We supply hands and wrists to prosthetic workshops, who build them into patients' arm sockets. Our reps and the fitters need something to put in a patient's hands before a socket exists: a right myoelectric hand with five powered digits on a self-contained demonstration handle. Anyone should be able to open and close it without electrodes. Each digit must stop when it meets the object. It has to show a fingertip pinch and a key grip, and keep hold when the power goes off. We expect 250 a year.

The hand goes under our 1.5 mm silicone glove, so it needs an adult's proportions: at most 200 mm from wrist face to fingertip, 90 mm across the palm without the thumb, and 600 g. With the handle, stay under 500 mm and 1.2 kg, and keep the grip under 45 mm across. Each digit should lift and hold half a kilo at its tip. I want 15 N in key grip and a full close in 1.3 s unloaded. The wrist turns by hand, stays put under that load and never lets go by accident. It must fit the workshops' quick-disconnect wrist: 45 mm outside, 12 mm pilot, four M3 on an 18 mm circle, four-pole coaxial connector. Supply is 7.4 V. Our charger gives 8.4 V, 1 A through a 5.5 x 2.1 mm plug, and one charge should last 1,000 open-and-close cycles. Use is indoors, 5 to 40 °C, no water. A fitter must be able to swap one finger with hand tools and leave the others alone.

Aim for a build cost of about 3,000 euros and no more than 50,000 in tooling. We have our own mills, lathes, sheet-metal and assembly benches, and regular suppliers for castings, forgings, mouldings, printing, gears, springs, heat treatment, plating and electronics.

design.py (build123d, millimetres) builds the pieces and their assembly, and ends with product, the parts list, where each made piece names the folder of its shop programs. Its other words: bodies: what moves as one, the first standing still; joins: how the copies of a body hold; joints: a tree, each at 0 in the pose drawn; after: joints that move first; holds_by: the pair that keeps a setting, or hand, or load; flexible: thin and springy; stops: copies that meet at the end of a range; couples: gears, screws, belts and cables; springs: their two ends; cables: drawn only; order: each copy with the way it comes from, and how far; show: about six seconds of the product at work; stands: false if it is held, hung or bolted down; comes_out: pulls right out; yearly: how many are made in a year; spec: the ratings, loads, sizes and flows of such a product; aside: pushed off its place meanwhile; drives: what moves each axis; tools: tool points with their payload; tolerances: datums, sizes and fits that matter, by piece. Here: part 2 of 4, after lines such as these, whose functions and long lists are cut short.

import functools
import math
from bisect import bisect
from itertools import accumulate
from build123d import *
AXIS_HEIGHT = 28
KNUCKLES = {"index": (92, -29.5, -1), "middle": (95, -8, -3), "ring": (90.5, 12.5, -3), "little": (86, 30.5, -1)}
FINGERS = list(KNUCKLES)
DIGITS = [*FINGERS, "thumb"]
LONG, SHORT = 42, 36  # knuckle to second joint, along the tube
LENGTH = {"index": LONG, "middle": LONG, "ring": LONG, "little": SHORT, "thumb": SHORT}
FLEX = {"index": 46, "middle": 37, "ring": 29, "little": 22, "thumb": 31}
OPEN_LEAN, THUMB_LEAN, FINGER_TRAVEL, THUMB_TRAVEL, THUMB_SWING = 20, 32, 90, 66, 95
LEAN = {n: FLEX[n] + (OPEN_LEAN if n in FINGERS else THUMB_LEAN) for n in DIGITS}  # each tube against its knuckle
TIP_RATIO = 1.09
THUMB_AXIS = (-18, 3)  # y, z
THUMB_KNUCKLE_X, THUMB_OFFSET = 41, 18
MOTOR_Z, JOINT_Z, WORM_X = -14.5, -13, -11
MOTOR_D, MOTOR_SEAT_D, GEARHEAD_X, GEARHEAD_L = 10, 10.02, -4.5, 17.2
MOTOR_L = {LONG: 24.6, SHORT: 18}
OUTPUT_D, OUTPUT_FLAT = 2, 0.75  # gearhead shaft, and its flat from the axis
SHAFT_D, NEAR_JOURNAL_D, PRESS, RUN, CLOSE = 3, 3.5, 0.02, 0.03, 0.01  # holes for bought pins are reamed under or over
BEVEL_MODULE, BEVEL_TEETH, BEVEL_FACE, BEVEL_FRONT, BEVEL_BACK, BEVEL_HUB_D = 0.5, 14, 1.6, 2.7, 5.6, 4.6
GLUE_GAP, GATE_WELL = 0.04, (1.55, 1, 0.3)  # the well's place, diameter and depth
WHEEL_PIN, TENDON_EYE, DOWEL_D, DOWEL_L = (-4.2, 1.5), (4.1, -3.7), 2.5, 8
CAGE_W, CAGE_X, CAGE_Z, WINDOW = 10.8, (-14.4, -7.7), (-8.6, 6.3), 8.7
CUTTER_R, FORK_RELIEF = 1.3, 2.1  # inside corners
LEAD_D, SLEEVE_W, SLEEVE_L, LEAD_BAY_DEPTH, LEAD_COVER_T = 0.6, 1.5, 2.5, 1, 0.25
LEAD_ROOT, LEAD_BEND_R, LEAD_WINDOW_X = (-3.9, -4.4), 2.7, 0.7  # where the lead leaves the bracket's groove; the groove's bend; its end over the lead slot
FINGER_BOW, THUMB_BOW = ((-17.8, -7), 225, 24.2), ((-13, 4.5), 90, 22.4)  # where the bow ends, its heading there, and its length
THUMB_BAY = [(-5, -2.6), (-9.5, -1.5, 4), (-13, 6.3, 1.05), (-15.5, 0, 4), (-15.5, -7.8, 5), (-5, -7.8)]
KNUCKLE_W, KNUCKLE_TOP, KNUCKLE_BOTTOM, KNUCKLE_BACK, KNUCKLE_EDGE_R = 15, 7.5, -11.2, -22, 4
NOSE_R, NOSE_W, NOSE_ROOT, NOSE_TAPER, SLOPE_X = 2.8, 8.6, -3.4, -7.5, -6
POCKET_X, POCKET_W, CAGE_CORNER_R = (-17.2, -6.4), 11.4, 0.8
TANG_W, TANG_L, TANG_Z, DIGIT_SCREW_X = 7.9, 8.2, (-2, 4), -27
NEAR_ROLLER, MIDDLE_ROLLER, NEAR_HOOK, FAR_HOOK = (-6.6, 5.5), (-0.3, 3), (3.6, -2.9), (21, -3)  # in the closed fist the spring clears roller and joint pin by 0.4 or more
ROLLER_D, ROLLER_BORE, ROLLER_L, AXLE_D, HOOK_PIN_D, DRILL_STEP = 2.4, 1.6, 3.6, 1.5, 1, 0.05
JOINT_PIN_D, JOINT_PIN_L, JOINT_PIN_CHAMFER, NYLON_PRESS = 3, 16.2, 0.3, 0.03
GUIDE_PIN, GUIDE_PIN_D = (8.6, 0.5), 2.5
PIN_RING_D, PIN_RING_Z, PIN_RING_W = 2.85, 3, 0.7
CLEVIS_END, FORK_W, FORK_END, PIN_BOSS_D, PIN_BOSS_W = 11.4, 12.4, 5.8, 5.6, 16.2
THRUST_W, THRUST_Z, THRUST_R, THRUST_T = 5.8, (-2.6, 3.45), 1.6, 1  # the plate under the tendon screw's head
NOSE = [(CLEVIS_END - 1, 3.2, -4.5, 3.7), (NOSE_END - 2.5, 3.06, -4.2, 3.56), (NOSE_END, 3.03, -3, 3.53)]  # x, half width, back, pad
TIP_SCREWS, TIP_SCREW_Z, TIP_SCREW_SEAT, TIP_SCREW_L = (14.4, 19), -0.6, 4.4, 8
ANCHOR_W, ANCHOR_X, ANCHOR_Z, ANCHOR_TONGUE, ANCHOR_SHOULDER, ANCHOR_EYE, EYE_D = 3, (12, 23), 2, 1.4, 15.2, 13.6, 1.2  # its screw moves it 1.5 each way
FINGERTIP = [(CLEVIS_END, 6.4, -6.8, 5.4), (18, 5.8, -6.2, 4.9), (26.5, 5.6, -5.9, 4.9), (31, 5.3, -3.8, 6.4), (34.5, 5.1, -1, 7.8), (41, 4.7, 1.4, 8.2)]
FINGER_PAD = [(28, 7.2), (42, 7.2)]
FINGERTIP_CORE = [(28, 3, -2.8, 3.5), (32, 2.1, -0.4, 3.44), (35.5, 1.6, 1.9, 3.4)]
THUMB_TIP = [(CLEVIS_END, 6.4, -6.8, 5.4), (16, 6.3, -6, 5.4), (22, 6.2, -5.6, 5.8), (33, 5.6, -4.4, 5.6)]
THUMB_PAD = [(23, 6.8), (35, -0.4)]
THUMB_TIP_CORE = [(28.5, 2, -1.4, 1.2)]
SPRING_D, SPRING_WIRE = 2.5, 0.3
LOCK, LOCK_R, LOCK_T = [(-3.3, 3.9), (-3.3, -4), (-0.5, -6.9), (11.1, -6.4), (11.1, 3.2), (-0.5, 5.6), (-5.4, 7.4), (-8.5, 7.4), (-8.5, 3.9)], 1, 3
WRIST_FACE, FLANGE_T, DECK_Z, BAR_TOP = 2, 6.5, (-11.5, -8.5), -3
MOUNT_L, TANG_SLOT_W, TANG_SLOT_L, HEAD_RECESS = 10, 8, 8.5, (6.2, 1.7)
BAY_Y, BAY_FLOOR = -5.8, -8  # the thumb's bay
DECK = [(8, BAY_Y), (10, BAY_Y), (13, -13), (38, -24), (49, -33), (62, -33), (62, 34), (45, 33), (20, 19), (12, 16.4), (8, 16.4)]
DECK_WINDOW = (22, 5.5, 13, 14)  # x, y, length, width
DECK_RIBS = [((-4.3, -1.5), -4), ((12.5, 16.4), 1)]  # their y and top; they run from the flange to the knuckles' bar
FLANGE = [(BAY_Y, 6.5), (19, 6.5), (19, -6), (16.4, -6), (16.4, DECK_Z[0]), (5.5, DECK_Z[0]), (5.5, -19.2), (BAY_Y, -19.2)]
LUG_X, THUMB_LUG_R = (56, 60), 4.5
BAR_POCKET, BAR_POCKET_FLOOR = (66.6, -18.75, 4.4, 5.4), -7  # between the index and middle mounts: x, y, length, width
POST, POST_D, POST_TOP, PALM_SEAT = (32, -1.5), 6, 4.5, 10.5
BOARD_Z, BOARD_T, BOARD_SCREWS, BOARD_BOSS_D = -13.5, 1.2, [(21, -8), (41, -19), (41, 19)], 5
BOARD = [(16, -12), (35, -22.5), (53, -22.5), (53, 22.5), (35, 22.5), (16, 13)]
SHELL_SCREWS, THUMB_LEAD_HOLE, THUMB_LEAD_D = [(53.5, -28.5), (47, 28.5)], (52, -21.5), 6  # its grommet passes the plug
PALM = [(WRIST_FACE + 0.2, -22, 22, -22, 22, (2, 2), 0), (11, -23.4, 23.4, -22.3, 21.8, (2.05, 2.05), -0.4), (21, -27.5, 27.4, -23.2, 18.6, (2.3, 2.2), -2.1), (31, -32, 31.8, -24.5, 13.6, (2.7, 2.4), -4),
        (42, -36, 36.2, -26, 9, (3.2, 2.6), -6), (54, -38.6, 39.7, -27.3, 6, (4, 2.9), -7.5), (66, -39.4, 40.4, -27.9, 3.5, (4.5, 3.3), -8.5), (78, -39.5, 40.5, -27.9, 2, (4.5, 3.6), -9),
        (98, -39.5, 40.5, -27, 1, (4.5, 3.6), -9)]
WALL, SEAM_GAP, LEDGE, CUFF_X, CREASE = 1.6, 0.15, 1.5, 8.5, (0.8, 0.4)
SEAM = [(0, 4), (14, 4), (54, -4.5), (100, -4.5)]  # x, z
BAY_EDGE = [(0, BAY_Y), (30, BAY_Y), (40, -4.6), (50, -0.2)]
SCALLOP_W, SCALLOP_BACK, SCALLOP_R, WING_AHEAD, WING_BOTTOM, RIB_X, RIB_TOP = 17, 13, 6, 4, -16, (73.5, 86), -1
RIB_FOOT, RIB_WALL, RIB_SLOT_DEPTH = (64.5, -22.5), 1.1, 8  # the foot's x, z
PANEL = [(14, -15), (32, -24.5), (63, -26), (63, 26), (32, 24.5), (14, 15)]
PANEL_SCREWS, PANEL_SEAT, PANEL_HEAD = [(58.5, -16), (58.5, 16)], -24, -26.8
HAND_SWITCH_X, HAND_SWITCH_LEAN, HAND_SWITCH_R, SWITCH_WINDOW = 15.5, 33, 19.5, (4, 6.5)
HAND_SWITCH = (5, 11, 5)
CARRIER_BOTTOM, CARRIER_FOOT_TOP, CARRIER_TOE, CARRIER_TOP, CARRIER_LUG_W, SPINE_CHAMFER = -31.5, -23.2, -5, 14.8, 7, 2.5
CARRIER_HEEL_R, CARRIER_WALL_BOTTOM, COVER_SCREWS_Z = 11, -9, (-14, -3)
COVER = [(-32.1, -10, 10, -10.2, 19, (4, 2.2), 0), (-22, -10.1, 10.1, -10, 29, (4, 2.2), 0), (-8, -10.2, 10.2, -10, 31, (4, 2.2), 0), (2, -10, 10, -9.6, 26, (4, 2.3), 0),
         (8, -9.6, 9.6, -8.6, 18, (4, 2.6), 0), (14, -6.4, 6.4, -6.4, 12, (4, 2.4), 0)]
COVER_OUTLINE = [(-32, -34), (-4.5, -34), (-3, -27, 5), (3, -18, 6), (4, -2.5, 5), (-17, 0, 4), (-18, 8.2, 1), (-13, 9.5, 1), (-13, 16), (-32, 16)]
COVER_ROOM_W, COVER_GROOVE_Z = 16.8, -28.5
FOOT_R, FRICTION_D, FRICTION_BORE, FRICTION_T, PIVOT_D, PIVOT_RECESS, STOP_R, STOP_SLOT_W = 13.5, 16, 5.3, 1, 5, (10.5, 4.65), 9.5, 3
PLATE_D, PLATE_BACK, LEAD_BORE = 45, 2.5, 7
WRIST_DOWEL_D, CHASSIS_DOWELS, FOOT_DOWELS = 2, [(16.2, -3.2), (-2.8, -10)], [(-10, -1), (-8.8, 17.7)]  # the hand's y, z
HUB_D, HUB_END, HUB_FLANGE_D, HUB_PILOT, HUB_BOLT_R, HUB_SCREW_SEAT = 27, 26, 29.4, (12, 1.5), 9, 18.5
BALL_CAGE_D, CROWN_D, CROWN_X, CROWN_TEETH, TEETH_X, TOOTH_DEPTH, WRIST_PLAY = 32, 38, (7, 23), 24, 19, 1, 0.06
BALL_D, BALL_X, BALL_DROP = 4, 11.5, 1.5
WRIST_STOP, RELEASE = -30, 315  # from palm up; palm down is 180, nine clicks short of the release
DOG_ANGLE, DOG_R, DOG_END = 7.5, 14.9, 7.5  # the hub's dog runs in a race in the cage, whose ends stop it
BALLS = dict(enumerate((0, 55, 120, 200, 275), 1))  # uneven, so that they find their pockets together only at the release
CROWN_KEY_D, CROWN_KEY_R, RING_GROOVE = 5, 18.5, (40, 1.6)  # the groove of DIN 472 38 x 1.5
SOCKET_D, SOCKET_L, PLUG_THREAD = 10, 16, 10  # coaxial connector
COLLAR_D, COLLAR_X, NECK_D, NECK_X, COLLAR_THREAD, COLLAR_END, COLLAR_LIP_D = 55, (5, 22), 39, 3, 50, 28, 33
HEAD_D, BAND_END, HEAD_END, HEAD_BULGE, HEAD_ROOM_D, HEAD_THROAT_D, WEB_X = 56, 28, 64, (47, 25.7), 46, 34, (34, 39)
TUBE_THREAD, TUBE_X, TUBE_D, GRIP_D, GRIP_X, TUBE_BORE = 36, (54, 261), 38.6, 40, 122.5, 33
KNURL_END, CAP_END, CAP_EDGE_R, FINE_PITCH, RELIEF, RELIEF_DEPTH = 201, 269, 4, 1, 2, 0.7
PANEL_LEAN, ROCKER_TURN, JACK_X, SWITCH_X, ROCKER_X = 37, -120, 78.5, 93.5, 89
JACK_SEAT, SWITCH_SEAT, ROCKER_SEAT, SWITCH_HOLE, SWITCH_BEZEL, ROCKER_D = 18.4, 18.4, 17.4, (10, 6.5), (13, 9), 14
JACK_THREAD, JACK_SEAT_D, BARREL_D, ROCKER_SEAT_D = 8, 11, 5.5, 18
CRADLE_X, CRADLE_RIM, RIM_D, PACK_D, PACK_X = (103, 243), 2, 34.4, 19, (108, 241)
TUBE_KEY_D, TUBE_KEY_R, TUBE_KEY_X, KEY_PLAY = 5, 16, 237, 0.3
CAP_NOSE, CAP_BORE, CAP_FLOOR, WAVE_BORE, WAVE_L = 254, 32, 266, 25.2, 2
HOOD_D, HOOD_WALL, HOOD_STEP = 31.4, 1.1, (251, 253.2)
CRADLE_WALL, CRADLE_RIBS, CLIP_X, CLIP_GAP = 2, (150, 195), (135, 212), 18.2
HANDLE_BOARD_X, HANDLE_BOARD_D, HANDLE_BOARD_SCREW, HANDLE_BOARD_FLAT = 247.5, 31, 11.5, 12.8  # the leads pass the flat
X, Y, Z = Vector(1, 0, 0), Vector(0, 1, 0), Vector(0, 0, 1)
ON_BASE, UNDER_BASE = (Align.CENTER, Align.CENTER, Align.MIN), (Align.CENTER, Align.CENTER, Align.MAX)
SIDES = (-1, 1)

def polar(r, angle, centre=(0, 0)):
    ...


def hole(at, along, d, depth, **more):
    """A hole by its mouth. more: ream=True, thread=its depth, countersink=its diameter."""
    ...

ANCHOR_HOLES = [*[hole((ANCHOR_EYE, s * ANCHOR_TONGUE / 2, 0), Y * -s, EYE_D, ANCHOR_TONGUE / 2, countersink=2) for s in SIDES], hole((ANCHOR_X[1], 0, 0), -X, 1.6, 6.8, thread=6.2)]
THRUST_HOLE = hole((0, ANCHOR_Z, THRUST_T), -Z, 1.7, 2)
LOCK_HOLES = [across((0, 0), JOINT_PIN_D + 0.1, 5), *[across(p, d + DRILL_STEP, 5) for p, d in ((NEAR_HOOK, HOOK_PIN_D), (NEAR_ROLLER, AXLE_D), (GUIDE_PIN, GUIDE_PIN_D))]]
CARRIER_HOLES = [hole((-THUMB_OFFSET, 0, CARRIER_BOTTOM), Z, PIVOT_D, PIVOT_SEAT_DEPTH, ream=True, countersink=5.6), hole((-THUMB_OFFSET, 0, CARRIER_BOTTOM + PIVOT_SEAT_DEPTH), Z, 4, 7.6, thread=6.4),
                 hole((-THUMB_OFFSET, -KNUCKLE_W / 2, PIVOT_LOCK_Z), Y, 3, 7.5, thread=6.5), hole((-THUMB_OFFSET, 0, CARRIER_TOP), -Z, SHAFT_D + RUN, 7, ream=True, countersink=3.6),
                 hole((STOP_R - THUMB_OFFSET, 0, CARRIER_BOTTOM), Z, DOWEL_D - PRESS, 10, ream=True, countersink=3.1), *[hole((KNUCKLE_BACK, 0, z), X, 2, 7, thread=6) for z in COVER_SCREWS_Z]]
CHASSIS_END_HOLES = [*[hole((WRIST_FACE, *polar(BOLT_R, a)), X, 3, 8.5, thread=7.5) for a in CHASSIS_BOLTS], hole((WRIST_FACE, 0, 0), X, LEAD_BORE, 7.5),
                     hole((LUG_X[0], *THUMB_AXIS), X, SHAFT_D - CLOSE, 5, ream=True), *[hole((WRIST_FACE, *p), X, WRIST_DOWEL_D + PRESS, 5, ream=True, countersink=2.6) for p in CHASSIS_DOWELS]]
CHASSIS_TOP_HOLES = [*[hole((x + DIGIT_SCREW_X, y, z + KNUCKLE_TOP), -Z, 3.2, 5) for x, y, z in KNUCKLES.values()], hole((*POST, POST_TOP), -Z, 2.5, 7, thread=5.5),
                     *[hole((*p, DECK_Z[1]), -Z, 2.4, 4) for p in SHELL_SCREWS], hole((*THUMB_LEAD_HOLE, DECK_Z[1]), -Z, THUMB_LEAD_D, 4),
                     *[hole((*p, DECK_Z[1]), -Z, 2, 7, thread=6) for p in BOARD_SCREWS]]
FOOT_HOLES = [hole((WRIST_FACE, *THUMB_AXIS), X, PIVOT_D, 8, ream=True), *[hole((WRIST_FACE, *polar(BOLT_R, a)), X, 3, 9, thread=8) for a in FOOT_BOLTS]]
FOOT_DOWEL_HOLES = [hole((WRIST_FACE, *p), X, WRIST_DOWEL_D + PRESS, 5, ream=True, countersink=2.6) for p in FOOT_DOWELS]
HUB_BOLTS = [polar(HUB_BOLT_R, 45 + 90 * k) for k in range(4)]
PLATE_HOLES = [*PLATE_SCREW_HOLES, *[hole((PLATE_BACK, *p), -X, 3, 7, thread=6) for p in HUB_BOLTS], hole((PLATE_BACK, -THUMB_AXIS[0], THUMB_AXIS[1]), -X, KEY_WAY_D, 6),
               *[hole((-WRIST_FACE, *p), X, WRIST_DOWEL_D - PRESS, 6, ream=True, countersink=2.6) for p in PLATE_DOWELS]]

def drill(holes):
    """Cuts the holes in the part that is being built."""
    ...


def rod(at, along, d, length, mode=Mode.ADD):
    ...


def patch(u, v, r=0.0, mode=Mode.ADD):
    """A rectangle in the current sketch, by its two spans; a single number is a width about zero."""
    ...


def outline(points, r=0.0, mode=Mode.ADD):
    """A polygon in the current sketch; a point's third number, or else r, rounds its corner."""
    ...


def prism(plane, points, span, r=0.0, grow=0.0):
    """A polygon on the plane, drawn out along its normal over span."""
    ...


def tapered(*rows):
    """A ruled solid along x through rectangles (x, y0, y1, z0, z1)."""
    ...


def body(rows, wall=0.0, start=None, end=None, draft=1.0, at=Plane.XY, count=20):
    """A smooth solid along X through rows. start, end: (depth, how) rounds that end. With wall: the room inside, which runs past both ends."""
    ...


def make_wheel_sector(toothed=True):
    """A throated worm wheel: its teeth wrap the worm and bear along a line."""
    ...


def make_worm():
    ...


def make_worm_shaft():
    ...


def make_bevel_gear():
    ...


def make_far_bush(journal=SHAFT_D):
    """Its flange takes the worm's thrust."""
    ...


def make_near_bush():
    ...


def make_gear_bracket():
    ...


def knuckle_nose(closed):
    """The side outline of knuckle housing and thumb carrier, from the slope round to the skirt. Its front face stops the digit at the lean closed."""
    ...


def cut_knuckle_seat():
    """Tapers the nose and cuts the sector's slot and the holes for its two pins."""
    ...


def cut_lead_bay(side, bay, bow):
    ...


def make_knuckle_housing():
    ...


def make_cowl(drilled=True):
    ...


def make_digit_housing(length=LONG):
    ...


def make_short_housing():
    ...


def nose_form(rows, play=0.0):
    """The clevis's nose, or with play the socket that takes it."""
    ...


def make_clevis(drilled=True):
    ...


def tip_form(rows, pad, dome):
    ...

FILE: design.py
def tip_core(rows, side, play):
    """The socket, with a groove opposite the screws' heads for their points."""
    point = TIP_SCREW_L - TIP_SCREW_SEAT + 0.5
    groove = [(x, -side, -side * deep, TIP_SCREW_Z - half, TIP_SCREW_Z + half) for x, deep, half in ((CLEVIS_END - 1, point + 0.15, 1.2), (TIP_SCREWS[1] + 1.3, point, 1.05))]
    return nose_form(NOSE + rows, play).fuse(tapered(*groove))


def tip_screw_holes(side):
    pin = lambda x, d, y: Solid.make_cylinder(d / 2, 8 - y, Plane((x, side * y, TIP_SCREW_Z), z_dir=Y * side))
    return [pin(x, 1.8, 1).fuse(pin(x, 3.5, TIP_SCREW_SEAT)) for x in TIP_SCREWS]


def fingertip_form():
    return tip_form(FINGERTIP, FINGER_PAD, 3.5)


def fingertip_core():
    """The return spring swings in a channel in its floor."""
    half = SPRING_D / 2
    return tip_core(FINGERTIP_CORE, 1, 0.1).fuse(tapered((CLEVIS_END - 1, -half - 0.15, half + 0.15, -5.25, 0), (NOSE[1][0] - 0.5, -half, half, -4.5, 0)))


def make_fingertip():
    with BuildPart() as tip:
        add(fingertip_form())
        add([fingertip_core(), *tip_screw_holes(1)], mode=Mode.SUBTRACT)
    return tip.part


def make_thumb_tip():
    with BuildPart() as tip:
        add(tip_form(THUMB_TIP, THUMB_PAD, 5.5))
        add([tip_core(THUMB_TIP_CORE, -1, 0.2), *tip_screw_holes(-1)], mode=Mode.SUBTRACT)
    return tip.part


def make_tendon_anchor():
    """Slides in the clevis's nose; the tendon's loop runs through its eye."""
    with BuildPart() as anchor:
        with BuildSketch():
            patch((ANCHOR_X[0], ANCHOR_SHOULDER), ANCHOR_TONGUE)
            patch((ANCHOR_SHOULDER, ANCHOR_X[1]), ANCHOR_W)
        extrude(amount=ANCHOR_W / 2, both=True)
        drill(ANCHOR_HOLES)
    return anchor.part


def make_thrust_plate():
    """Spreads the tendon's pull from the screw's head over the end of the clevis's nose."""
    with BuildPart() as plate:
        with BuildSketch():
            patch(THRUST_W, THRUST_Z, THRUST_R)
        extrude(amount=THRUST_T)
        drill([THRUST_HOLE])
    return plate.part


def make_thumb_lock():
    """Takes the place of spring and rollers in the thumb, and pins its outer joint."""
    with BuildPart() as lock:
        with BuildSketch(Plane.XZ):
            outline(LOCK, LOCK_R)
        extrude(amount=LOCK_T / 2, both=True)
        drill(LOCK_HOLES)
    return lock.part


def make_roller():
    with BuildPart() as roller:
        Cylinder(ROLLER_D / 2, ROLLER_L)
        Hole(ROLLER_BORE / 2)
    return roller.part


def make_joint_pin():
    with BuildPart() as pin:
        Cylinder((JOINT_PIN_D + NYLON_PRESS) / 2, JOINT_PIN_L)
        chamfer(pin.edges().filter_by(GeomType.CIRCLE), JOINT_PIN_CHAMFER)
        with BuildSketch(Plane.XZ):  # the nylon closes into two rings
            for s in SIDES:
                patch((PIN_RING_D / 2, JOINT_PIN_D), (s * PIN_RING_Z, s * (PIN_RING_Z + PIN_RING_W)))
        revolve(axis=Axis.Z, mode=Mode.SUBTRACT)
    return pin.part


# ---------------------------------------------------------------- thumb base

def make_thumb_carrier():
    lug = (-THUMB_OFFSET - CARRIER_LUG_W / 2, -THUMB_OFFSET + CARRIER_LUG_W / 2)
    lean = math.radians(THUMB_LEAN)
    roof = [(x, CAGE_Z[1] / math.cos(lean) + x * math.tan(lean), 1.6) for x in POCKET_X[::-1]]  # stops the worm cage of the open thumb
    with BuildPart() as carrier:
        with BuildSketch(Plane.XZ):
            outline([(KNUCKLE_BACK, KNUCKLE_TOP), *knuckle_nose(THUMB_LEAN + THUMB_TRAVEL)[:-2], (POCKET_X[1], -1.2), *roof, (POCKET_X[0], CARRIER_FOOT_TOP, CARRIER_HEEL_R),
                     (CARRIER_TOE, CARRIER_FOOT_TOP, 1), (CARRIER_TOE, CARRIER_BOTTOM), (KNUCKLE_BACK, CARRIER_BOTTOM)])
            Circle(NOSE_R)
        extrude(amount=KNUCKLE_W / 2, both=True)
        chamfer(carrier.edges().filter_by(Axis.Z).group_by(Axis.X)[0], SPINE_CHAMFER)
        with BuildSketch(Plane.XY.offset(KNUCKLE_TOP)):
            patch(lug, CARRIER_LUG_W, 2)
        extrude(amount=CARRIER_TOP - KNUCKLE_TOP)
        with BuildSketch(Plane.XZ.offset(-KNUCKLE_W / 2)):  # the wall between worm cage and leads
            outline([(-THUMB_OFFSET, 4), (-THUMB_OFFSET, CARRIER_WALL_BOTTOM - 2), (POCKET_X[0], CARRIER_WALL_BOTTOM - 2), (POCKET_X[0], CARRIER_WALL_BOTTOM, 1.6), (POCKET_X[1], CARRIER_WALL_BOTTOM, 1), (POCKET_X[1], 4)])
        extrude(amount=(KNUCKLE_W - POCKET_W) / 2)
        cut_knuckle_seat()
        cut_lead_bay(1, THUMB_BAY, THUMB_BOW)
        drill(CARRIER_HOLES)
    return carrier.part


def make_thumb_cover():
    along_axis = Plane((-THUMB_OFFSET, 0, 0), x_dir=Z, z_dir=X)
    half, flat = COVER_ROOM_W / 2, KNUCKLE_W / 2 - SPINE_CHAMFER + 0.3
    with BuildPart() as cover:
        add(body(COVER, draft=0, at=along_axis))
        add(prism(Plane.XZ, COVER_OUTLINE, (-15, 15)), mode=Mode.INTERSECT)
        band = Solid.make_box(60, 40, 0.8, Plane((-40, -20, COVER_GROOVE_Z)))  # the groove above its collar
        add(band.cut(body(COVER, 0.5, draft=0, at=along_axis)), mode=Mode.SUBTRACT)
        rod((-THUMB_OFFSET, 0, CARRIER_BOTTOM + 0.2), -Z, FRICTION_D + 0.6, 2, Mode.SUBTRACT)
        with BuildSketch(Plane.XY.offset(KNUCKLE_TOP + 0.3)):
            side = [(KNUCKLE_BACK, flat), (KNUCKLE_BACK + SPINE_CHAMFER, flat + SPINE_CHAMFER), (-THUMB_OFFSET + 4, half), (10, half)]
            outline([*side, *[(x, -y) for x, y in side[::-1]]])
        extrude(amount=-45, mode=Mode.SUBTRACT)
        with BuildSketch():
            patch((-THUMB_OFFSET - CARRIER_LUG_W / 2 - 0.3, 10), CARRIER_LUG_W + 0.6, 2)
        extrude(amount=20, mode=Mode.SUBTRACT)
        for h in CARRIER_HOLES[-2:]:
            rod(h["at"], -X, 2.4, 8, Mode.SUBTRACT)
            rod(Vector(h["at"]) - X * 2, -X, 4.4, 8, Mode.SUBTRACT)
    return cover.part


def make_thumb_foot():
    slack = math.degrees((STOP_SLOT_W - DOWEL_D) / 2 / STOP_R)
    edge, floor = BAY_Y - 0.2, BAY_FLOOR + 0.3
    with BuildPart() as foot:
        with BuildSketch(Plane.YZ.offset(WRIST_FACE)):
            outline([(edge, 21.2), (THUMB_AXIS[0] - FOOT_R, 14, 13), (THUMB_AXIS[0] - FOOT_R, floor, 8), (-18.2, floor, 1.6), (-13.4, -14.6, 2), (edge, -14.6)])
            with Locations(THUMB_AXIS):
                SlotArc(Edge.make_circle(STOP_R, start_angle=180 - THUMB_SWING + slack, end_angle=180 - slack), STOP_SLOT_W, mode=Mode.SUBTRACT)
        extrude(amount=FLANGE_T)
        rod((WRIST_FACE, *THUMB_AXIS), X, *PIVOT_RECESS, Mode.SUBTRACT)
        drill(FOOT_HOLES + FOOT_DOWEL_HOLES)
    return foot.part


def make_friction_washer():
    with BuildPart() as washer:
        Cylinder(FRICTION_D / 2, FRICTION_T, align=ON_BASE)
        Hole(FRICTION_BORE / 2)
    return washer.part


# ---------------------------------------------------------------- palm

def mount_span(finger):
    seam = KNUCKLES[finger][0] + KNUCKLE_BACK
    return seam - MOUNT_L, seam


def make_chassis():
    with BuildPart() as chassis:
        with BuildSketch(Plane.XY.offset(DECK_Z[0])):
            outline(DECK)
            with Locations(DECK_WINDOW[:2]):
                RectangleRounded(*DECK_WINDOW[2:], 3, mode=Mode.SUBTRACT)
        extrude(amount=DECK_Z[1] - DECK_Z[0])
        with BuildSketch(Plane.YZ.offset(WRIST_FACE)):
            outline(FLANGE)
        extrude(amount=FLANGE_T)
        with BuildSketch(Plane.XY.offset(DECK_Z[0])):  # the bar that ties the mounts together
            for a, b in zip(FINGERS, FINGERS[1:]):
                patch((min(mount_span(a)[0], mount_span(b)[0]), min(mount_span(a)[1], mount_span(b)[1])), (KNUCKLES[a][1], KNUCKLES[b][1]))
        extrude(amount=BAR_TOP - DECK_Z[0])
        with BuildSketch(Plane.XY.offset(BAR_TOP)):
            with Locations(BAR_POCKET[:2]):
                RectangleRounded(*BAR_POCKET[2:], CUTTER_R)
        extrude(amount=BAR_POCKET_FLOOR - BAR_TOP, mode=Mode.SUBTRACT)
        for span, top in DECK_RIBS:
            with BuildSketch(Plane.XY.offset(DECK_Z[1])):
                patch((WRIST_FACE + FLANGE_T, mount_span("ring")[0]), span)
            extrude(amount=top - DECK_Z[1])
        for finger, (x, y, z) in KNUCKLES.items():
            left, right, top = y - KNUCKLE_W / 2, y + KNUCKLE_W / 2, z + KNUCKLE_TOP
            with BuildSketch(Plane.YZ.offset(mount_span(finger)[0])):
                outline([(left, DECK_Z[0]), (right, DECK_Z[0]), (right, top, KNUCKLE_EDGE_R), (left, top, KNUCKLE_EDGE_R)])
            extrude(amount=MOUNT_L)
            with BuildSketch(Plane.XY.offset(z + TANG_Z[1])):
                patch((x + KNUCKLE_BACK - TANG_SLOT_L, x), (y - TANG_SLOT_W / 2, y + TANG_SLOT_W / 2), 2.6)
            extrude(amount=-20, mode=Mode.SUBTRACT)
            rod((x + DIGIT_SCREW_X, y, top), -Z, *HEAD_RECESS, Mode.SUBTRACT)
        with BuildSketch(Plane.YZ.offset(LUG_X[0])):  # the thumb's upper bearing
            patch((THUMB_AXIS[0] - THUMB_LUG_R, THUMB_AXIS[0] + THUMB_LUG_R), (DECK_Z[0], THUMB_AXIS[1]))
            with Locations(THUMB_AXIS):
                Circle(THUMB_LUG_R)
        extrude(amount=LUG_X[1] - LUG_X[0])
        rod((*POST, DECK_Z[1]), Z, POST_D, POST_TOP - DECK_Z[1])
        for place in BOARD_SCREWS:
            rod((*place, BOARD_Z), Z, BOARD_BOSS_D, DECK_Z[0] - BOARD_Z)
        drill(CHASSIS_END_HOLES + CHASSIS_TOP_HOLES)
    return chassis.part


@functools.cache
def palm_form(wall=0.0):
    return body(PALM, wall, draft=0)


def cuff_crease():
    return Solid.make_box(CREASE[0], 60, 60, Plane((CUFF_X, -30, -30))).cut(palm_form(CREASE[1]))


HAND_SWITCH_AT = Pos(HAND_SWITCH_X, 0, 0) * Rot(-HAND_SWITCH_LEAN, 0, 0) * Pos(0, 0, HAND_SWITCH_R)


def make_palm_shell():
    clear = KNUCKLE_W / 2 + 0.3
    (ring_x, _), (little_x, _), ring_y, little_y = mount_span("ring"), mount_span("little"), KNUCKLES["ring"][1], KNUCKLES["little"][1]
    plan = [*BAY_EDGE, (68, BAY_EDGE[-1][1]), (68, ring_y - clear), (ring_x - 0.3, ring_y - clear), (ring_x - 0.3, ring_y + clear), (63, ring_y + clear), (63, little_y - clear),
            (little_x - 0.3, little_y - clear), (little_x - 0.3, 45), (0, 45)]
    with BuildPart(mode=Mode.PRIVATE) as room:
        add(palm_form(WALL))
        wall = [(WRIST_FACE + FLANGE_T + 0.5, BAY_Y), *BAY_EDGE[1:], (57, BAY_EDGE[-1][1])]  # closes the side toward the thumb
        add(prism(Plane.XY, [*[(x, y + 1.2) for x, y in wall], (wall[-1][0], -20), (wall[0][0], -20)], (-10, 30)), mode=Mode.SUBTRACT)
        rod((*POST, POST_TOP), Z, POST_D + 1.6, 20, Mode.SUBTRACT)
        with BuildSketch(Plane.XY.offset(BAR_TOP + SEAM_GAP)):  # ribs that prop the two tongues on the chassis
            patch((51, 70), (BAY_EDGE[-1][1] - 1, ring_y - clear + 0.5))
            patch((49, 70), (ring_y + clear - 0.5, little_y - clear + 0.5))
        extrude(amount=15, mode=Mode.SUBTRACT)
        with Locations(HAND_SWITCH_AT * Pos(0, 0, -3)):
            Box(HAND_SWITCH[0] + 3, HAND_SWITCH[1] + 3, 10, align=ON_BASE, mode=Mode.SUBTRACT)
    with BuildPart() as shell:
        add(palm_form())
        add(cuff_crease(), mode=Mode.SUBTRACT)
        add(room.part, mode=Mode.SUBTRACT)
        add(prism(Plane.XY, plan, (-30, 30)), mode=Mode.INTERSECT)
        add(prism(Plane.XZ, [*[(x, z + SEAM_GAP) for x, z in SEAM], (100, -40), (0, -40)], (-50, 50)), mode=Mode.SUBTRACT)
        rod((*POST, POST_TOP), Z, 2.9, 20, Mode.SUBTRACT)
        rod((*POST, POST_TOP), -Z, POST_D + 0.6, 20, Mode.SUBTRACT)
        with BuildSketch(Plane.XY.offset(PALM_SEAT)):  # the screw's notch opens toward the thumb
            SlotCenterPoint((POST[0], BAY_Y), POST, 5.2)
        extrude(amount=20, mode=Mode.SUBTRACT)
        with Locations(HAND_SWITCH_AT):
            Box(HAND_SWITCH[0] + 0.2, HAND_SWITCH[1] + 0.2, 6, align=UNDER_BASE, mode=Mode.SUBTRACT)
            Box(*SWITCH_WINDOW, 8, align=ON_BASE, mode=Mode.SUBTRACT)
    return shell.part


def panel_prism(grow):
    return prism(Plane.XY, PANEL, (-35, -10), 3, grow)


def make_back_shell():
    with BuildPart(mode=Mode.PRIVATE) as room:
        add(palm_form(WALL))
        add(panel_prism(LEDGE).cut(palm_form(WALL + 1.3)), mode=Mode.SUBTRACT)
        for a, b in zip(FINGERS[:2], FINGERS[1:]):  # ribs that fill the gaps between the knuckles
            rib = [(RIB_X[0], RIB_TOP), (RIB_X[1], RIB_TOP), (RIB_X[1], -30), (RIB_FOOT[0], -30), RIB_FOOT, (RIB_X[0], RIB_FOOT[1] + 5)]
            add(prism(Plane.XZ, rib, (SCALLOP_W / 2 - KNUCKLES[b][1], -SCALLOP_W / 2 - KNUCKLES[a][1])), mode=Mode.SUBTRACT)
        with BuildSketch(Plane.XY.offset(RIB_FOOT[1])):  # a beam across their feet
            patch((RIB_FOOT[0], RIB_FOOT[0] + 3), 90)
        extrude(amount=-10, mode=Mode.SUBTRACT)
        for place in SHELL_SCREWS:
            rod((*place, DECK_Z[0]), -Z, 7, 20, Mode.SUBTRACT)
    with BuildPart(mode=Mode.PRIVATE) as above:
        add(prism(Plane.XZ, [*SEAM, (100, 30), (0, 30)], (-50, 50)))
        add(prism(Plane.XZ, [(0, BAY_FLOOR), (54, BAY_FLOOR), (60, SEAM[-1][1]), (60, 30), (0, 30)], (0, 50)))
        with BuildSketch(Plane.XY.offset(RIB_TOP)):
            patch(RIB_X, (-24, 8))
        extrude(amount=-10, mode=Mode.SUBTRACT)
    with BuildPart() as shell:
        add(palm_form())
        add(cuff_crease(), mode=Mode.SUBTRACT)
        add(room.part, mode=Mode.SUBTRACT)
        add(above.part, mode=Mode.SUBTRACT)
        add(panel_prism(0).cut(palm_form(WALL + SEAM_GAP)), mode=Mode.SUBTRACT)
        add(panel_prism(-LEDGE), mode=Mode.SUBTRACT)
        with BuildSketch(Plane.XY.offset(5)):  # scallops in which the cowls swing
            for x, y, z in KNUCKLES.values():
                patch((x - SCALLOP_BACK, 120), (y - SCALLOP_W / 2, y + SCALLOP_W / 2), SCALLOP_R)
            patch((RIB_X[1], 120), (KNUCKLES["index"][1], KNUCKLES["ring"][1]))
            patch((KNUCKLES["little"][0] - 6, 120), (KNUCKLES["ring"][1], KNUCKLES["little"][1]))
        extrude(amount=-40, mode=Mode.SUBTRACT)
        with BuildSketch(Plane.XY.offset(RIB_TOP)):  # a slot in each rib
            for a, b in zip(FINGERS[:2], FINGERS[1:]):
                patch((RIB_X[0] + RIB_WALL, RIB_X[1] - RIB_WALL), (KNUCKLES[a][1] + SCALLOP_W / 2 + RIB_WALL, KNUCKLES[b][1] - SCALLOP_W / 2 - RIB_WALL))
        extrude(amount=-RIB_SLOT_DEPTH, mode=Mode.SUBTRACT)
        for finger, side in (("index", 1), ("little", -1)):  # wings beside the outer knuckles
            x, y, z = KNUCKLES[finger]
            root, tip = x - SCALLOP_BACK + 2, x + WING_AHEAD
            add(prism(Plane.XZ, [(root, -35), (root, WING_BOTTOM, 2), (tip, WING_BOTTOM, 6), (tip, SEAM[-1][1] + 0.5, 5), (root, SEAM[-1][1] + 0.5), (root, 5), (110, 5), (110, -35)], (-y, -y + side * 15)), mode=Mode.SUBTRACT)
        for x, y in PANEL_SCREWS:
            with BuildSketch(Plane.XY.offset(PANEL_SEAT)):
                patch((x - 3.2, x + 9), (y - 3.2, y + 3.2), 3)
            extrude(amount=4)
            with BuildSketch(Plane.XY.offset(PANEL_SEAT)):
                patch((x + 5, x + 8), (y - 2, y + 2))
            extrude(amount=-2.4)
            rod((x, y, PANEL_SEAT), Z, 3, 4, Mode.SUBTRACT)
            rod((x, y, PANEL_SEAT), -Z, 6.6, 4, Mode.SUBTRACT)
        for place in SHELL_SCREWS:
            rod((*place, DECK_Z[0]), -Z, 3, 5, Mode.SUBTRACT)
    return shell.part


def make_back_panel():
    with BuildPart(mode=Mode.PRIVATE) as room:
        add(palm_form(WALL))
        for place in PANEL_SCREWS:
            rod((*place, PANEL_SEAT), -Z, 6, 6, Mode.SUBTRACT)
    with BuildPart() as panel:
        add(palm_form())
        add(panel_prism(-0.25), mode=Mode.INTERSECT)
        add(room.part, mode=Mode.SUBTRACT)
        for place in PANEL_SCREWS:
            drill([hole((*place, PANEL_HEAD), Z, 2.4, 4, countersink=4.5)])
            rod((*place, PANEL_HEAD), -Z, 4.5, 3, Mode.SUBTRACT)
    return panel.part


def make_controller_board():
    """Its parts face the back panel, so it lies turned over: the board's y is the hand's -y."""
    with BuildPart() as board:
        with BuildSketch():
            outline([(x, -y) for x, y in BOARD])
            with Locations([(x, -y) for x, y in BOARD_SCREWS]):
                Circle(1.1, mode=Mode.SUBTRACT)
        extrude(amount=BOARD_T)
    return board.part


# ---------------------------------------------------------------- wrist and handle; outlines are (x, radius)

def male_thread(d, shoulder, end):
    """From a shoulder through the relief to the chamfered end of a fine thread."""
    way, root = math.copysign(1, end - shoulder), d / 2 - RELIEF_DEPTH
    return [(shoulder, root), (shoulder + way * RELIEF, root), (shoulder + way * RELIEF, d / 2), (end - way * 0.7, d / 2), (end, d / 2 - 0.7)]


PLATE_OUTSIDE = [(PLATE_BACK, PLATE_D / 2 - 0.8), (PLATE_BACK - 0.8, PLATE_D / 2), (-WRIST_FACE, PLATE_D / 2)]
PILOT_R, PILOT_FLOOR = (HUB_PILOT[0] + RUN) / 2, PLATE_BACK - HUB_PILOT[1] - 0.3
PLATE_SEAT = [(PLATE_BACK, PILOT_R + 0.3), (PLATE_BACK - 0.3, PILOT_R), (PILOT_FLOOR, PILOT_R), (PILOT_FLOOR, LEAD_BORE / 2)]


def make_wrist_plate():
    with BuildPart() as plate:
        with BuildSketch():
            outline([*PLATE_OUTSIDE, (-WRIST_FACE, LEAD_BORE / 2), *PLATE_SEAT[::-1]])
        revolve(axis=Axis.X)
        drill(PLATE_HOLES)
    return plate.part


COLLAR_OUTSIDE = [(NECK_X, NECK_D / 2), (COLLAR_X[0], NECK_D / 2), (COLLAR_X[0], COLLAR_D / 2, 2), (COLLAR_X[1], COLLAR_D / 2)]

SEAT_R, LIP_R, KEYWAY_END = (CROWN_D + WRIST_PLAY) / 2, COLLAR_LIP_D / 2, TEETH_X - 0.5
COLLAR_LIP = [(NECK_X, LIP_R + 1), (NECK_X + 1, LIP_R)]
COLLAR_SEAT = [(COLLAR_END, SEAT_R + 0.5), (COLLAR_END - 0.5, SEAT_R), (CROWN_X[0], SEAT_R), (CROWN_X[0], LIP_R)]


def make_collar():
    with BuildPart() as collar:
        with BuildSketch():
            outline([*COLLAR_OUTSIDE, *male_thread(COLLAR_THREAD, COLLAR_X[1], COLLAR_END), *COLLAR_SEAT, *COLLAR_LIP[::-1]])
        revolve(axis=Axis.X)
        rod((CROWN_X[1], 0, 0), X, *RING_GROOVE, Mode.SUBTRACT)
        for s in SIDES:  # ways for the crown's keys
            rod((KEYWAY_END, s * CROWN_KEY_R, 0), X, CROWN_KEY_D, COLLAR_END - KEYWAY_END, Mode.SUBTRACT)
    return collar.part


HEAD_BAND = [(COLLAR_X[1], HEAD_D / 2 - 0.5), (COLLAR_X[1] + 0.5, HEAD_D / 2), (BAND_END, HEAD_D / 2), (BAND_END + 0.4, HEAD_D / 2 - 0.4)]
HEAD_TAIL = (HEAD_END, GRIP_D / 2 + 0.3)
HEAD_FRONT_THREAD_END, HEAD_REAR_THREAD_END = COLLAR_END + 3, TUBE_X[0] - 3


def make_head():
    inside = [(HEAD_END, TUBE_THREAD / 2), (HEAD_REAR_THREAD_END, TUBE_THREAD / 2), (HEAD_REAR_THREAD_END, HEAD_THROAT_D / 2), (WEB_X[1], HEAD_THROAT_D / 2), (WEB_X[1], PLUG_THREAD / 2), (WEB_X[0], PLUG_THREAD / 2),
              (WEB_X[0], HEAD_ROOM_D / 2), (HEAD_FRONT_THREAD_END, HEAD_ROOM_D / 2), (HEAD_FRONT_THREAD_END, COLLAR_THREAD / 2), (COLLAR_X[1], COLLAR_THREAD / 2)]
    with BuildPart() as head:
        with BuildSketch():
            with BuildLine():
                Polyline(HEAD_TAIL, *inside, *HEAD_BAND)
                ThreePointArc(HEAD_BAND[-1], HEAD_BULGE, HEAD_TAIL)
            make_face()
        revolve(axis=Axis.X)
    return head.part


JACK_AT, SWITCH_AT = Pos(JACK_X, 0, JACK_SEAT), Pos(SWITCH_X, 0, SWITCH_SEAT)
ROCKER_AT = Rot(ROCKER_TURN, 0, 0) * Pos(ROCKER_X, 0, ROCKER_SEAT)
TUBE_SEAT, TUBE_THREAD_END, TUBE_CORE_R = CRADLE_X[1] - CRADLE_RIM, CAP_NOSE - 2 * FINE_PITCH, (TUBE_THREAD - 1.08 * FINE_PITCH) / 2


def make_tube():
    with BuildPart() as tube:
        with BuildSketch():
            outline([(TUBE_X[1], GRIP_D / 2 - 0.4), (TUBE_X[1] - 0.4, GRIP_D / 2), (GRIP_X, GRIP_D / 2), (GRIP_X - 0.7, TUBE_D / 2), (HEAD_END, TUBE_D / 2), *male_thread(TUBE_THREAD, HEAD_END, TUBE_X[0]),
                     (TUBE_X[0], TUBE_BORE / 2), (TUBE_SEAT, TUBE_BORE / 2), (TUBE_SEAT, TUBE_CORE_R), (TUBE_THREAD_END, TUBE_CORE_R), (TUBE_THREAD_END, TUBE_THREAD / 2), (TUBE_X[1], TUBE_THREAD / 2)])
            patch((KNURL_END, KNURL_END + CREASE[0]), (GRIP_D / 2 - CREASE[1], GRIP_D), mode=Mode.SUBTRACT)  # the knurl runs out here
        revolve(axis=Axis.X)
        rod((TUBE_KEY_X, 0, -TUBE_KEY_R), X, TUBE_KEY_D, TUBE_X[1] - TUBE_KEY_X, Mode.SUBTRACT)
        with Locations(JACK_AT):  # M8 x 1 for the 5.5 x 2.1 socket
            Cylinder(JACK_SEAT_D / 2, 3, align=ON_BASE, mode=Mode.SUBTRACT)
            Cylinder(JACK_THREAD / 2, 5, align=UNDER_BASE, mode=Mode.SUBTRACT)
        for size, depth in ((SWITCH_BEZEL, 3), (SWITCH_HOLE, -5)):
            with BuildSketch(Plane(SWITCH_AT)):
                SlotOverall(*size)
            extrude(amount=depth, mode=Mode.SUBTRACT)
        with Locations(ROCKER_AT):
            Cylinder(ROCKER_SEAT_D / 2, 3, align=ON_BASE, mode=Mode.SUBTRACT)
            Cylinder(ROCKER_D / 2, 5, align=UNDER_BASE, mode=Mode.SUBTRACT)
    return tube.part


CAP_OUTSIDE = [(CAP_END, GRIP_D / 2, CAP_EDGE_R), (TUBE_X[1] + 0.4, GRIP_D / 2), (TUBE_X[1], GRIP_D / 2 - 0.4)]
CAP_ROOM = [(CAP_NOSE, CAP_BORE / 2), (CAP_FLOOR, CAP_BORE / 2)]


def make_tail_cap():
    with BuildPart() as cap:
        with BuildSketch():
            outline([(CAP_END, 0), *CAP_OUTSIDE, *male_thread(TUBE_THREAD, TUBE_X[1], CAP_NOSE), *CAP_ROOM, (CAP_ROOM[1][0], 0)])
        revolve(axis=Axis.X)
    return cap.part


def make_cradle():
    """A trough that clips the pack, with a keyed rim and two posts for the board at its tail."""
    (front, back), d = CRADLE_X, TUBE_BORE - 0.6
    floor, key_length = front + CRADLE_WALL, back - TUBE_KEY_X - 1
    with BuildPart() as cradle:
        rod((front, 0, 0), X, PACK_D + 3.4, PACK_X[1] - front)
        for x in (front, *CRADLE_RIBS):
            rod((x, 0, 0), X, d, CRADLE_WALL)
        rod((back, 0, 0), -X, d, key_length)
        rod((back, 0, 0), -X, RIM_D, CRADLE_RIM)
        rod((back, 0, -TUBE_KEY_R), -X, TUBE_KEY_D - KEY_PLAY, key_length)
        for s in SIDES:
            rod((HANDLE_BOARD_X, s * HANDLE_BOARD_SCREW, 0), -X, 5, HANDLE_BOARD_X - PACK_X[1])
            rod((HANDLE_BOARD_X, s * HANDLE_BOARD_SCREW, 0), -X, 1.7, 6, Mode.SUBTRACT)
        rod((floor, 0, 0), X, PACK_D + 0.3, PACK_X[1] - floor, Mode.SUBTRACT)
        with BuildSketch():
            patch(CLIP_X, CLIP_GAP)
            for span in ((floor, CLIP_X[0]), (CLIP_X[1], PACK_X[1])):
                patch(span, PACK_D + 0.3)
        extrude(amount=d, mode=Mode.SUBTRACT)
        with BuildSketch(Plane.YZ.offset(floor)):  # the lips end in a lead-in
            outline([(-CLIP_GAP / 2, 4), (CLIP_GAP / 2, 4), (d, 20), (-d, 20)])
        extrude(amount=PACK_X[1] - floor, mode=Mode.SUBTRACT)
        with BuildSketch(Plane.YZ.offset(front)):  # way for the leads
            patch(CLIP_GAP, (PACK_D / 2, 20))
            patch(6, (3, 20))
        extrude(amount=back - front, mode=Mode.SUBTRACT)
    return cradle.part


def make_lead_hood():
    """Stands on the cradle's rim, and keeps board and leads from the turning cap."""
    top, (skirt, neck) = CAP_FLOOR - WAVE_L, HOOD_STEP
    outside = [(CRADLE_X[1], RIM_D / 2), (skirt, RIM_D / 2), (neck, HOOD_D / 2)]
    with BuildPart() as hood:
        with BuildSketch():
            outline([(CRADLE_X[1], 0), *outside, (top - 0.5, HOOD_D / 2), (top, HOOD_D / 2 - 0.5), (top, 0)])
        revolve(axis=Axis.X)
        rod((skirt, 0, -TUBE_KEY_R), -X, TUBE_KEY_D - KEY_PLAY, skirt - CRADLE_X[1])
        with BuildSketch():
            outline([(CRADLE_X[1], 0), *[(x, r - HOOD_WALL) for x, r in outside], (top - HOOD_WALL, HOOD_D / 2 - HOOD_WALL, 2), (top - HOOD_WALL, 0)])
        revolve(axis=Axis.X, mode=Mode.SUBTRACT)
    return hood.part


def make_handle_board():
    with BuildPart() as board:
        with BuildSketch():
            Circle(HANDLE_BOARD_D / 2)
            patch(HANDLE_BOARD_D, (-HANDLE_BOARD_FLAT, -20), mode=Mode.SUBTRACT)
            with GridLocations(2 * HANDLE_BOARD_SCREW, 0, 2, 1):
                Circle(1.2, mode=Mode.SUBTRACT)
        extrude(amount=BOARD_T)
    return board.part


# ---------------------------------------------------------------- bought parts

def make_ring(bore, outside, length, align=ON_BASE):
    with BuildPart() as ring:
        Cylinder(outside / 2, length, align=align)
        Hole(bore / 2)
    return ring.part


def make_sleeve(leads):
    """Drawn square, as its groove squeezes it round the leads"""
    with BuildPart() as sleeve:
        with BuildSketch():
            RectangleRounded(SLEEVE_W, SLEEVE_W, 0.3)
            if leads == 1:
                Circle(LEAD_D / 2, mode=Mode.SUBTRACT)
            else:
                SlotOverall(leads * LEAD_D, LEAD_D, mode=Mode.SUBTRACT)
        extrude(amount=SLEEVE_L)
    return sleeve.part


def make_dowel(d, length):
    with BuildPart() as pin:
        Cylinder(d / 2, length, align=ON_BASE)
        chamfer(pin.edges().filter_by(GeomType.CIRCLE), d / 10)
    return pin.part


def make_screw(d, length, head, key=0.0, point=0.0):
    """head: its outline as (r, z) from the shank up; key: the hexagon socket, or a cross recess without."""
    top = head[-1][1]
    with BuildPart() as screw:
        with BuildSketch(Plane.XZ):
            outline([(0, -length), (0.1 * d if point else 0.38 * d, -length), (d / 2, -length + (point or 0.12 * d)), *head, (0, top)])
        revolve(axis=Axis.Z)
        with BuildSketch(Plane.XY.offset(top)):
            if key:
                RegularPolygon(key / 2, 6, major_radius=False)
            else:
                Rectangle(d, d / 4)
                Rectangle(d / 4, d)
        extrude(amount=-0.4 * d, mode=Mode.SUBTRACT)
    return screw.part


def make_gearhead():
    with BuildPart() as case:
        Cylinder(MOTOR_D / 2, GEARHEAD_L, align=ON_BASE)
        chamfer(case.edges().filter_by(GeomType.CIRCLE), 0.2)
        Hole(OUTPUT_D / 2 + 0.02)
    return case.part


def make_gearhead_shaft():
    tip = WORM_X + BEVEL_FRONT - GEARHEAD_X
    with BuildPart() as shaft:
        rod((0, 0, tip), Z, OUTPUT_D, GEARHEAD_L - 3 - tip)
        with BuildSketch(Plane.XY.offset(tip)):
            patch((OUTPUT_FLAT, OUTPUT_D), OUTPUT_D)
        extrude(amount=BEVEL_BACK - BEVEL_FRONT, mode=Mode.SUBTRACT)
    return shaft.part


def make_motor(length):
    with BuildPart() as motor:
        Cylinder(MOTOR_D / 2, length, align=ON_BASE)
        chamfer(motor.edges().filter_by(GeomType.CIRCLE), 0.3)
        rod((0, 0, 1.5), Z, 8.4, length - 4.5, Mode.SUBTRACT)
        rod((0, 0, 0), Z, 1.04, length - 1, Mode.SUBTRACT)
        with Locations([(0, s * 3, length) for s in SIDES]):
            Box(1.2, 0.3, 0.8, align=ON_BASE)
    return motor.part


def make_rotor(length):
    with BuildPart() as rotor:
        rod((0, 0, -2.8), Z, 1, length + 1.5)
        rod((0, 0, 1.6), Z, 8, length - 4.7)
    return rotor.part


def make_return_spring(span):
    """An extension spring between two pins that lie span apart."""
    loop = (SPRING_D - SPRING_WIRE) / 2
    inset = loop - SPRING_WIRE / 2 - HOOK_PIN_D / 2
    with BuildPart() as spring:
        rod((0, 0, inset + loop - 0.3), Z, SPRING_D, span - 2 * (inset + loop - 0.3))
        rod((0, 0, inset + loop + 0.2), Z, SPRING_D - 2 * SPRING_WIRE, span - 2 * (inset + loop + 0.2), Mode.SUBTRACT)
        rod((0, 0, 0), Z, 0.6, span, Mode.SUBTRACT)
        with BuildSketch(Plane.XZ):
            with Locations((0, inset), (0, span - inset)):
                Circle(loop + SPRING_WIRE / 2)
                Circle(loop - SPRING_WIRE / 2, mode=Mode.SUBTRACT)
        extrude(amount=SPRING_WIRE / 2, both=True)
    return spring.part


BALL_R = (HUB_D + BALL_D - WRIST_PLAY) / 2


def wrist_teeth(d):
    """The serration that keeps the ball cage from turning in the crown."""
    return prism(Plane.YZ, [polar(d / 2 - TOOTH_DEPTH * (k % 2), 180 * k / CROWN_TEETH) for k in range(2 * CROWN_TEETH)], (TEETH_X, CROWN_X[1]))


def wrist_arc(r, end, start, stop):
    """A slice about the wrist's axis between two angles, from the wrist plate to end."""
    a, b, c = (Vector(PLATE_BACK, *polar(r, angle)) for angle in (start - DOG_ANGLE / 2, (start + stop) / 2, stop + DOG_ANGLE / 2))
    rim = [Edge.make_line(X * PLATE_BACK, a), Edge.make_three_point_arc(a, b, c), Edge.make_line(c, X * PLATE_BACK)]
    return Solid.extrude(Face(Wire(rim)), X * (end - PLATE_BACK))


def make_coupling_hub():
    with BuildPart() as hub:
        rod((PLATE_BACK, 0, 0), X, HUB_D - WRIST_PLAY, HUB_END - PLATE_BACK)
        rod((PLATE_BACK, 0, 0), -X, *HUB_PILOT)
        rod((HUB_END, 0, 0), -X, HUB_FLANGE_D, HUB_END - CROWN_X[1] - WRIST_PLAY)
        chamfer(hub.edges().sort_by(Axis.X)[-1], 1)
        add(wrist_arc(DOG_R, DOG_END, 0, 0))
        rod((HUB_END, 0, 0), -X, LEAD_BORE, HUB_END, Mode.SUBTRACT)
        rod((HUB_END, 0, 0), -X, SOCKET_D, SOCKET_L, Mode.SUBTRACT)
        for place in HUB_BOLTS:
            rod((PLATE_BACK, *place), X, 3.4, HUB_END, Mode.SUBTRACT)
            rod((HUB_SCREW_SEAT, *place), X, 6, HUB_END, Mode.SUBTRACT)
        for angle in BALLS.values():  # pockets with ramps, into which the balls drop
            with Locations(Plane((BALL_X, *polar(BALL_R - BALL_D / 2 - BALL_DROP, angle - RELEASE)), z_dir=(0, *polar(1, angle - RELEASE)))):
                Cone(BALL_D / 4, 3 * BALL_D / 4, BALL_D / 2, align=ON_BASE, mode=Mode.SUBTRACT)
    return hub.part


def make_ball_cage():
    front, seat = PLATE_BACK + WRIST_PLAY, BALL_D + WRIST_PLAY
    with BuildPart() as cage:
        rod((front, 0, 0), X, BALL_CAGE_D, TEETH_X - front)
        add(wrist_teeth(BALL_CAGE_D - 0.2))
        rod((front, 0, 0), X, HUB_D, CROWN_X[1], Mode.SUBTRACT)
        add(wrist_arc(DOG_R + 0.1, DOG_END + 0.2, WRIST_STOP, RELEASE), mode=Mode.SUBTRACT)
        for angle in BALLS.values():  # each hole closes in at the outside and keeps its ball
            with Locations(Plane((BALL_X, *polar(BALL_R + 0.2, angle)), z_dir=(0, *polar(1, angle)))):
                Cylinder(seat / 2, BALL_D, align=UNDER_BASE, mode=Mode.SUBTRACT)
                Cone(seat / 2, seat / 2 - 0.25, 1, align=ON_BASE, mode=Mode.SUBTRACT)
    return cage.part


def make_coupling_crown():
    with BuildPart() as crown:
        rod((CROWN_X[0], 0, 0), X, CROWN_D, CROWN_X[1] - CROWN_X[0])
        for s in SIDES:
            rod((TEETH_X, s * CROWN_KEY_R, 0), X, CROWN_KEY_D - WRIST_PLAY, CROWN_X[1] - TEETH_X)
        rod((CROWN_X[0], 0, 0), X, BALL_CAGE_D + WRIST_PLAY, TEETH_X - CROWN_X[0], Mode.SUBTRACT)
        add(wrist_teeth(BALL_CAGE_D - 0.1), mode=Mode.SUBTRACT)
        with Locations(Plane.YZ.offset(BALL_X)):
            Torus(BALL_R, (BALL_D + WRIST_PLAY) / 2, mode=Mode.SUBTRACT)
    return crown.part


def make_retaining_ring():
    with BuildPart() as ring:
        with BuildSketch(Plane.YZ.offset(CROWN_X[1])):
            Circle(RING_GROOVE[0] / 2)
            with Locations((0, 0.8)):
                Circle(RING_GROOVE[0] / 2 - 2.9, mode=Mode.SUBTRACT)
            with Locations([polar(17.3, 90 + s * 20) for s in SIDES]):  # eyes for the pliers
                Circle(2.5)
                Circle(1.25, mode=Mode.SUBTRACT)
            patch(8, (10, 25), mode=Mode.SUBTRACT)
        extrude(amount=RING_GROOVE[1] - 0.1)
    return ring.part


def make_ball():
    with BuildPart() as ball:
        Sphere(BALL_D / 2)
    return ball.part


def make_plug(ways, pitch, depth, height):
    """A keyed plug and the soldered header that it pulls out of, as one block"""
    with BuildPart() as plug:
        Box((ways - 1) * pitch + 2 * min(pitch, 2.2) + 0.5, depth, 0.85 * height, align=ON_BASE)
        Box(ways * pitch + 0.6, depth - 0.8, height, align=ON_BASE)
        with Locations((0, depth / 2 - 0.4, 0)):
            Box(pitch, 0.8, height, align=ON_BASE)
    return plug.part


def make_coaxial_socket():
    with BuildPart() as socket:
        rod((HUB_END - SOCKET_L, 0, 0), X, SOCKET_D - GLUE_GAP, SOCKET_L)
        for d, depth in ((6.1, 5), (4.6, 9), (3.1, 13)):
            rod((HUB_END, 0, 0), -X, d, depth, Mode.SUBTRACT)
    return socket.part


def make_coaxial_plug():
    with BuildPart() as plug:
        with BuildSketch(Plane.YZ.offset(WEB_X[0])):
            RegularPolygon(6.5, 6, major_radius=False)
        extrude(amount=-3)
        rod((WEB_X[0], 0, 0), X, PLUG_THREAD, 7)
        for d, depth in ((6, 4.8), (4.5, 8.8), (3, 12.8)):
            rod((WEB_X[0], 0, 0), -X, d, WEB_X[0] - HUB_END + depth)
    return plug.part


def make_jack():
    with BuildPart() as jack:
        Cylinder(5, 2, align=ON_BASE)
        Cylinder(4, 8, align=UNDER_BASE)
        Cylinder(3.25, 13, align=UNDER_BASE)
        rod((0, 0, 2), -Z, BARREL_D, 11, Mode.SUBTRACT)
    return jack.part


CHARGER_LEAD_Z, CHARGER_BOOT = 7, 13


def make_charger_plug():
    with BuildPart() as plug:
        rod((0, 0, 2), Z, 8, 9)
        fillet(plug.edges().sort_by(Axis.Z)[-1], 2)
        rod((0, 0, 2), -Z, BARREL_D, 9.5)
        with Locations(Plane((0, 0, CHARGER_LEAD_Z), z_dir=X)):
            Cone(3.2, 2.4, CHARGER_BOOT, align=ON_BASE)
    return plug.part


def panel_barbs(half, panel):
    """A panel switch's two spring wings, which catch behind the tube's wall."""
    for s in SIDES:
        add(prism(Plane.XZ, [(s * (half - 0.4), -panel - 0.1), (s * (half + 0.4), -panel - 0.1), (s * (half - 0.4), -panel - 4.5)], (-1, 1)))


def make_power_switch():
    with BuildPart() as switch:
        for size, depth in ((SWITCH_BEZEL, 1.4), (SWITCH_HOLE, -8)):
            with BuildSketch():
                SlotOverall(size[0] - 0.1, size[1] - 0.1)
            extrude(amount=depth)
        panel_barbs(SWITCH_HOLE[0] / 2, SWITCH_SEAT - TUBE_BORE / 2)
        with Locations((0, 0, -1)):
            Box(7, 4.1, 3, align=ON_BASE, mode=Mode.SUBTRACT)
    return switch.part


def make_slider(long, wide, high):
    with BuildPart() as slider:
        Box(long, wide, high, align=ON_BASE)
        chamfer(slider.edges().group_by(Axis.Z)[-1], 0.4)
    return slider.part


def make_hand_switch():
    with BuildPart() as switch:
        Box(*HAND_SWITCH, align=UNDER_BASE)
        Box(3.3, 6, 1.5, align=UNDER_BASE, mode=Mode.SUBTRACT)
    return switch.part


def make_rocker_switch():
    with BuildPart() as switch:
        Cylinder(ROCKER_D / 2 + 1.8, 2.2, align=ON_BASE)
        fillet(switch.edges().sort_by(Axis.Z)[-1], 1)
        Cylinder(ROCKER_D / 2 - 0.05, 10, align=UNDER_BASE)
        panel_barbs(ROCKER_D / 2, ROCKER_SEAT - TUBE_BORE / 2)
        with Locations((0, 0, -1)):
            Sphere(6.55, mode=Mode.SUBTRACT)
    return switch.part


def make_rocker():
    with BuildPart() as rocker:
        Sphere(6.5)
    return rocker.part


def make_bumper():
    with BuildPart() as bumper:
        Cylinder(5, 3, align=UNDER_BASE)
        fillet(bumper.edges().sort_by(Axis.Z)[0], 1)
    return bumper.part


def make_battery_pack():
    with BuildPart() as pack:
        rod((PACK_X[0], 0, 0), X, PACK_D, PACK_X[1] - PACK_X[0])
        fillet(pack.edges().filter_by(GeomType.CIRCLE), 1)
    return pack.part


# ---------------------------------------------------------------- places

def aim(at, along, x_dir=None):
    return Location(Plane(at, x_dir=x_dir, z_dir=along))


def spot(frame, *point):
    return [round(v, 4) for v in (frame * Pos(*point)).position]


def way(frame, direction):
    return [round(v, 6) for v in (frame * Pos(*direction)).position - frame.position]


def crosswise(frame, place, length):
    """A pin of that length, centred across a digit at place (x, z)."""
    return frame * aim((place[0], -length / 2, place[1]), Y)


HANDLE = Pos(0, 0, AXIS_HEIGHT)
HAND = HANDLE * Rot(0, 0, 180)
TUBE = HANDLE * Rot(PANEL_LEAN, 0, 0)
HANDLE_BOARD = TUBE * aim((HANDLE_BOARD_X, 0, 0), X, -Y)
CHARGER = TUBE * JACK_AT * Rot(0, 0, -88)
KNUCKLE = {**{n: HAND * Pos(*p) for n, p in KNUCKLES.items()}, "thumb": HAND * aim((THUMB_KNUCKLE_X, THUMB_AXIS[0] - THUMB_OFFSET, THUMB_AXIS[1]), X, -Y)}
DIGIT = {n: KNUCKLE[n] * Rot(0, -LEAN[n], 0) for n in DIGITS}
JOINT = {n: DIGIT[n] * Pos(LENGTH[n], 0, JOINT_Z) for n in DIGITS}
TIP = {n: JOINT[n] * Rot(0, -TIP_RATIO * FLEX[n] * (n in FINGERS), 0) for n in DIGITS}
GEARHEAD = {n: DIGIT[n] * aim((GEARHEAD_X, 0, MOTOR_Z), X, Z) for n in DIGITS}
HOOKS = {n: (Vector(spot(JOINT[n], NEAR_HOOK[0], 0, NEAR_HOOK[1])), Vector(spot(TIP[n], FAR_HOOK[0], 0, FAR_HOOK[1]))) for n in FINGERS}
BOW = {n: FINGER_BOW if n in FINGERS else THUMB_BOW for n in DIGITS}
# A bow's two sleeves, each pointing away from it
SLEEVES = {(n, s): (DIGIT[n] * aim((LEAD_ROOT[0], s * (CAGE_W + SLEEVE_W) / 2, LEAD_ROOT[1]), -Z, Y),
                    KNUCKLE[n] * aim((x, s * (KNUCKLE_W - SLEEVE_W) / 2, z), X.rotate(Axis.Y, -heading), Y)) for n, ((x, z), heading, _) in BOW.items() for s in SIDES}
LONG_DIGITS, SHORT_DIGITS = DIGITS[:3], DIGITS[3:]
HALF_TOOTH = Rot(0, 0, 180 / BEVEL_TEETH)


if __name__ == "__main__":
    knuckle, wheel, bracket, worm, worm_shaft, bevel = make_knuckle_housing(), make_wheel_sector(), make_gear_bracket(), make_worm(), make_worm_shaft(), make_bevel_gear()
    near_bush, far_bush, anchor = make_near_bush(), make_far_bush(), make_tendon_anchor()
    cowl, housing, short_housing, clevis, fingertip, roller, joint_pin = make_cowl(), make_digit_housing(), make_short_housing(), make_clevis(), make_fingertip(), make_roller(), make_joint_pin()
    gearhead, gearhead_shaft, motor, rotor, short_motor, short_rotor = make_gearhead(), make_gearhead_shaft(), *(f(MOTOR_L[size]) for size in (LONG, SHORT) for f in (make_motor, make_rotor))
    spindle, dowel, wrist_dowel, long_pin = make_dowel(SHAFT_D, 16), make_dowel(DOWEL_D, DOWEL_L), make_dowel(WRIST_DOWEL_D, DOWEL_L), make_dowel(GUIDE_PIN_D, 14)
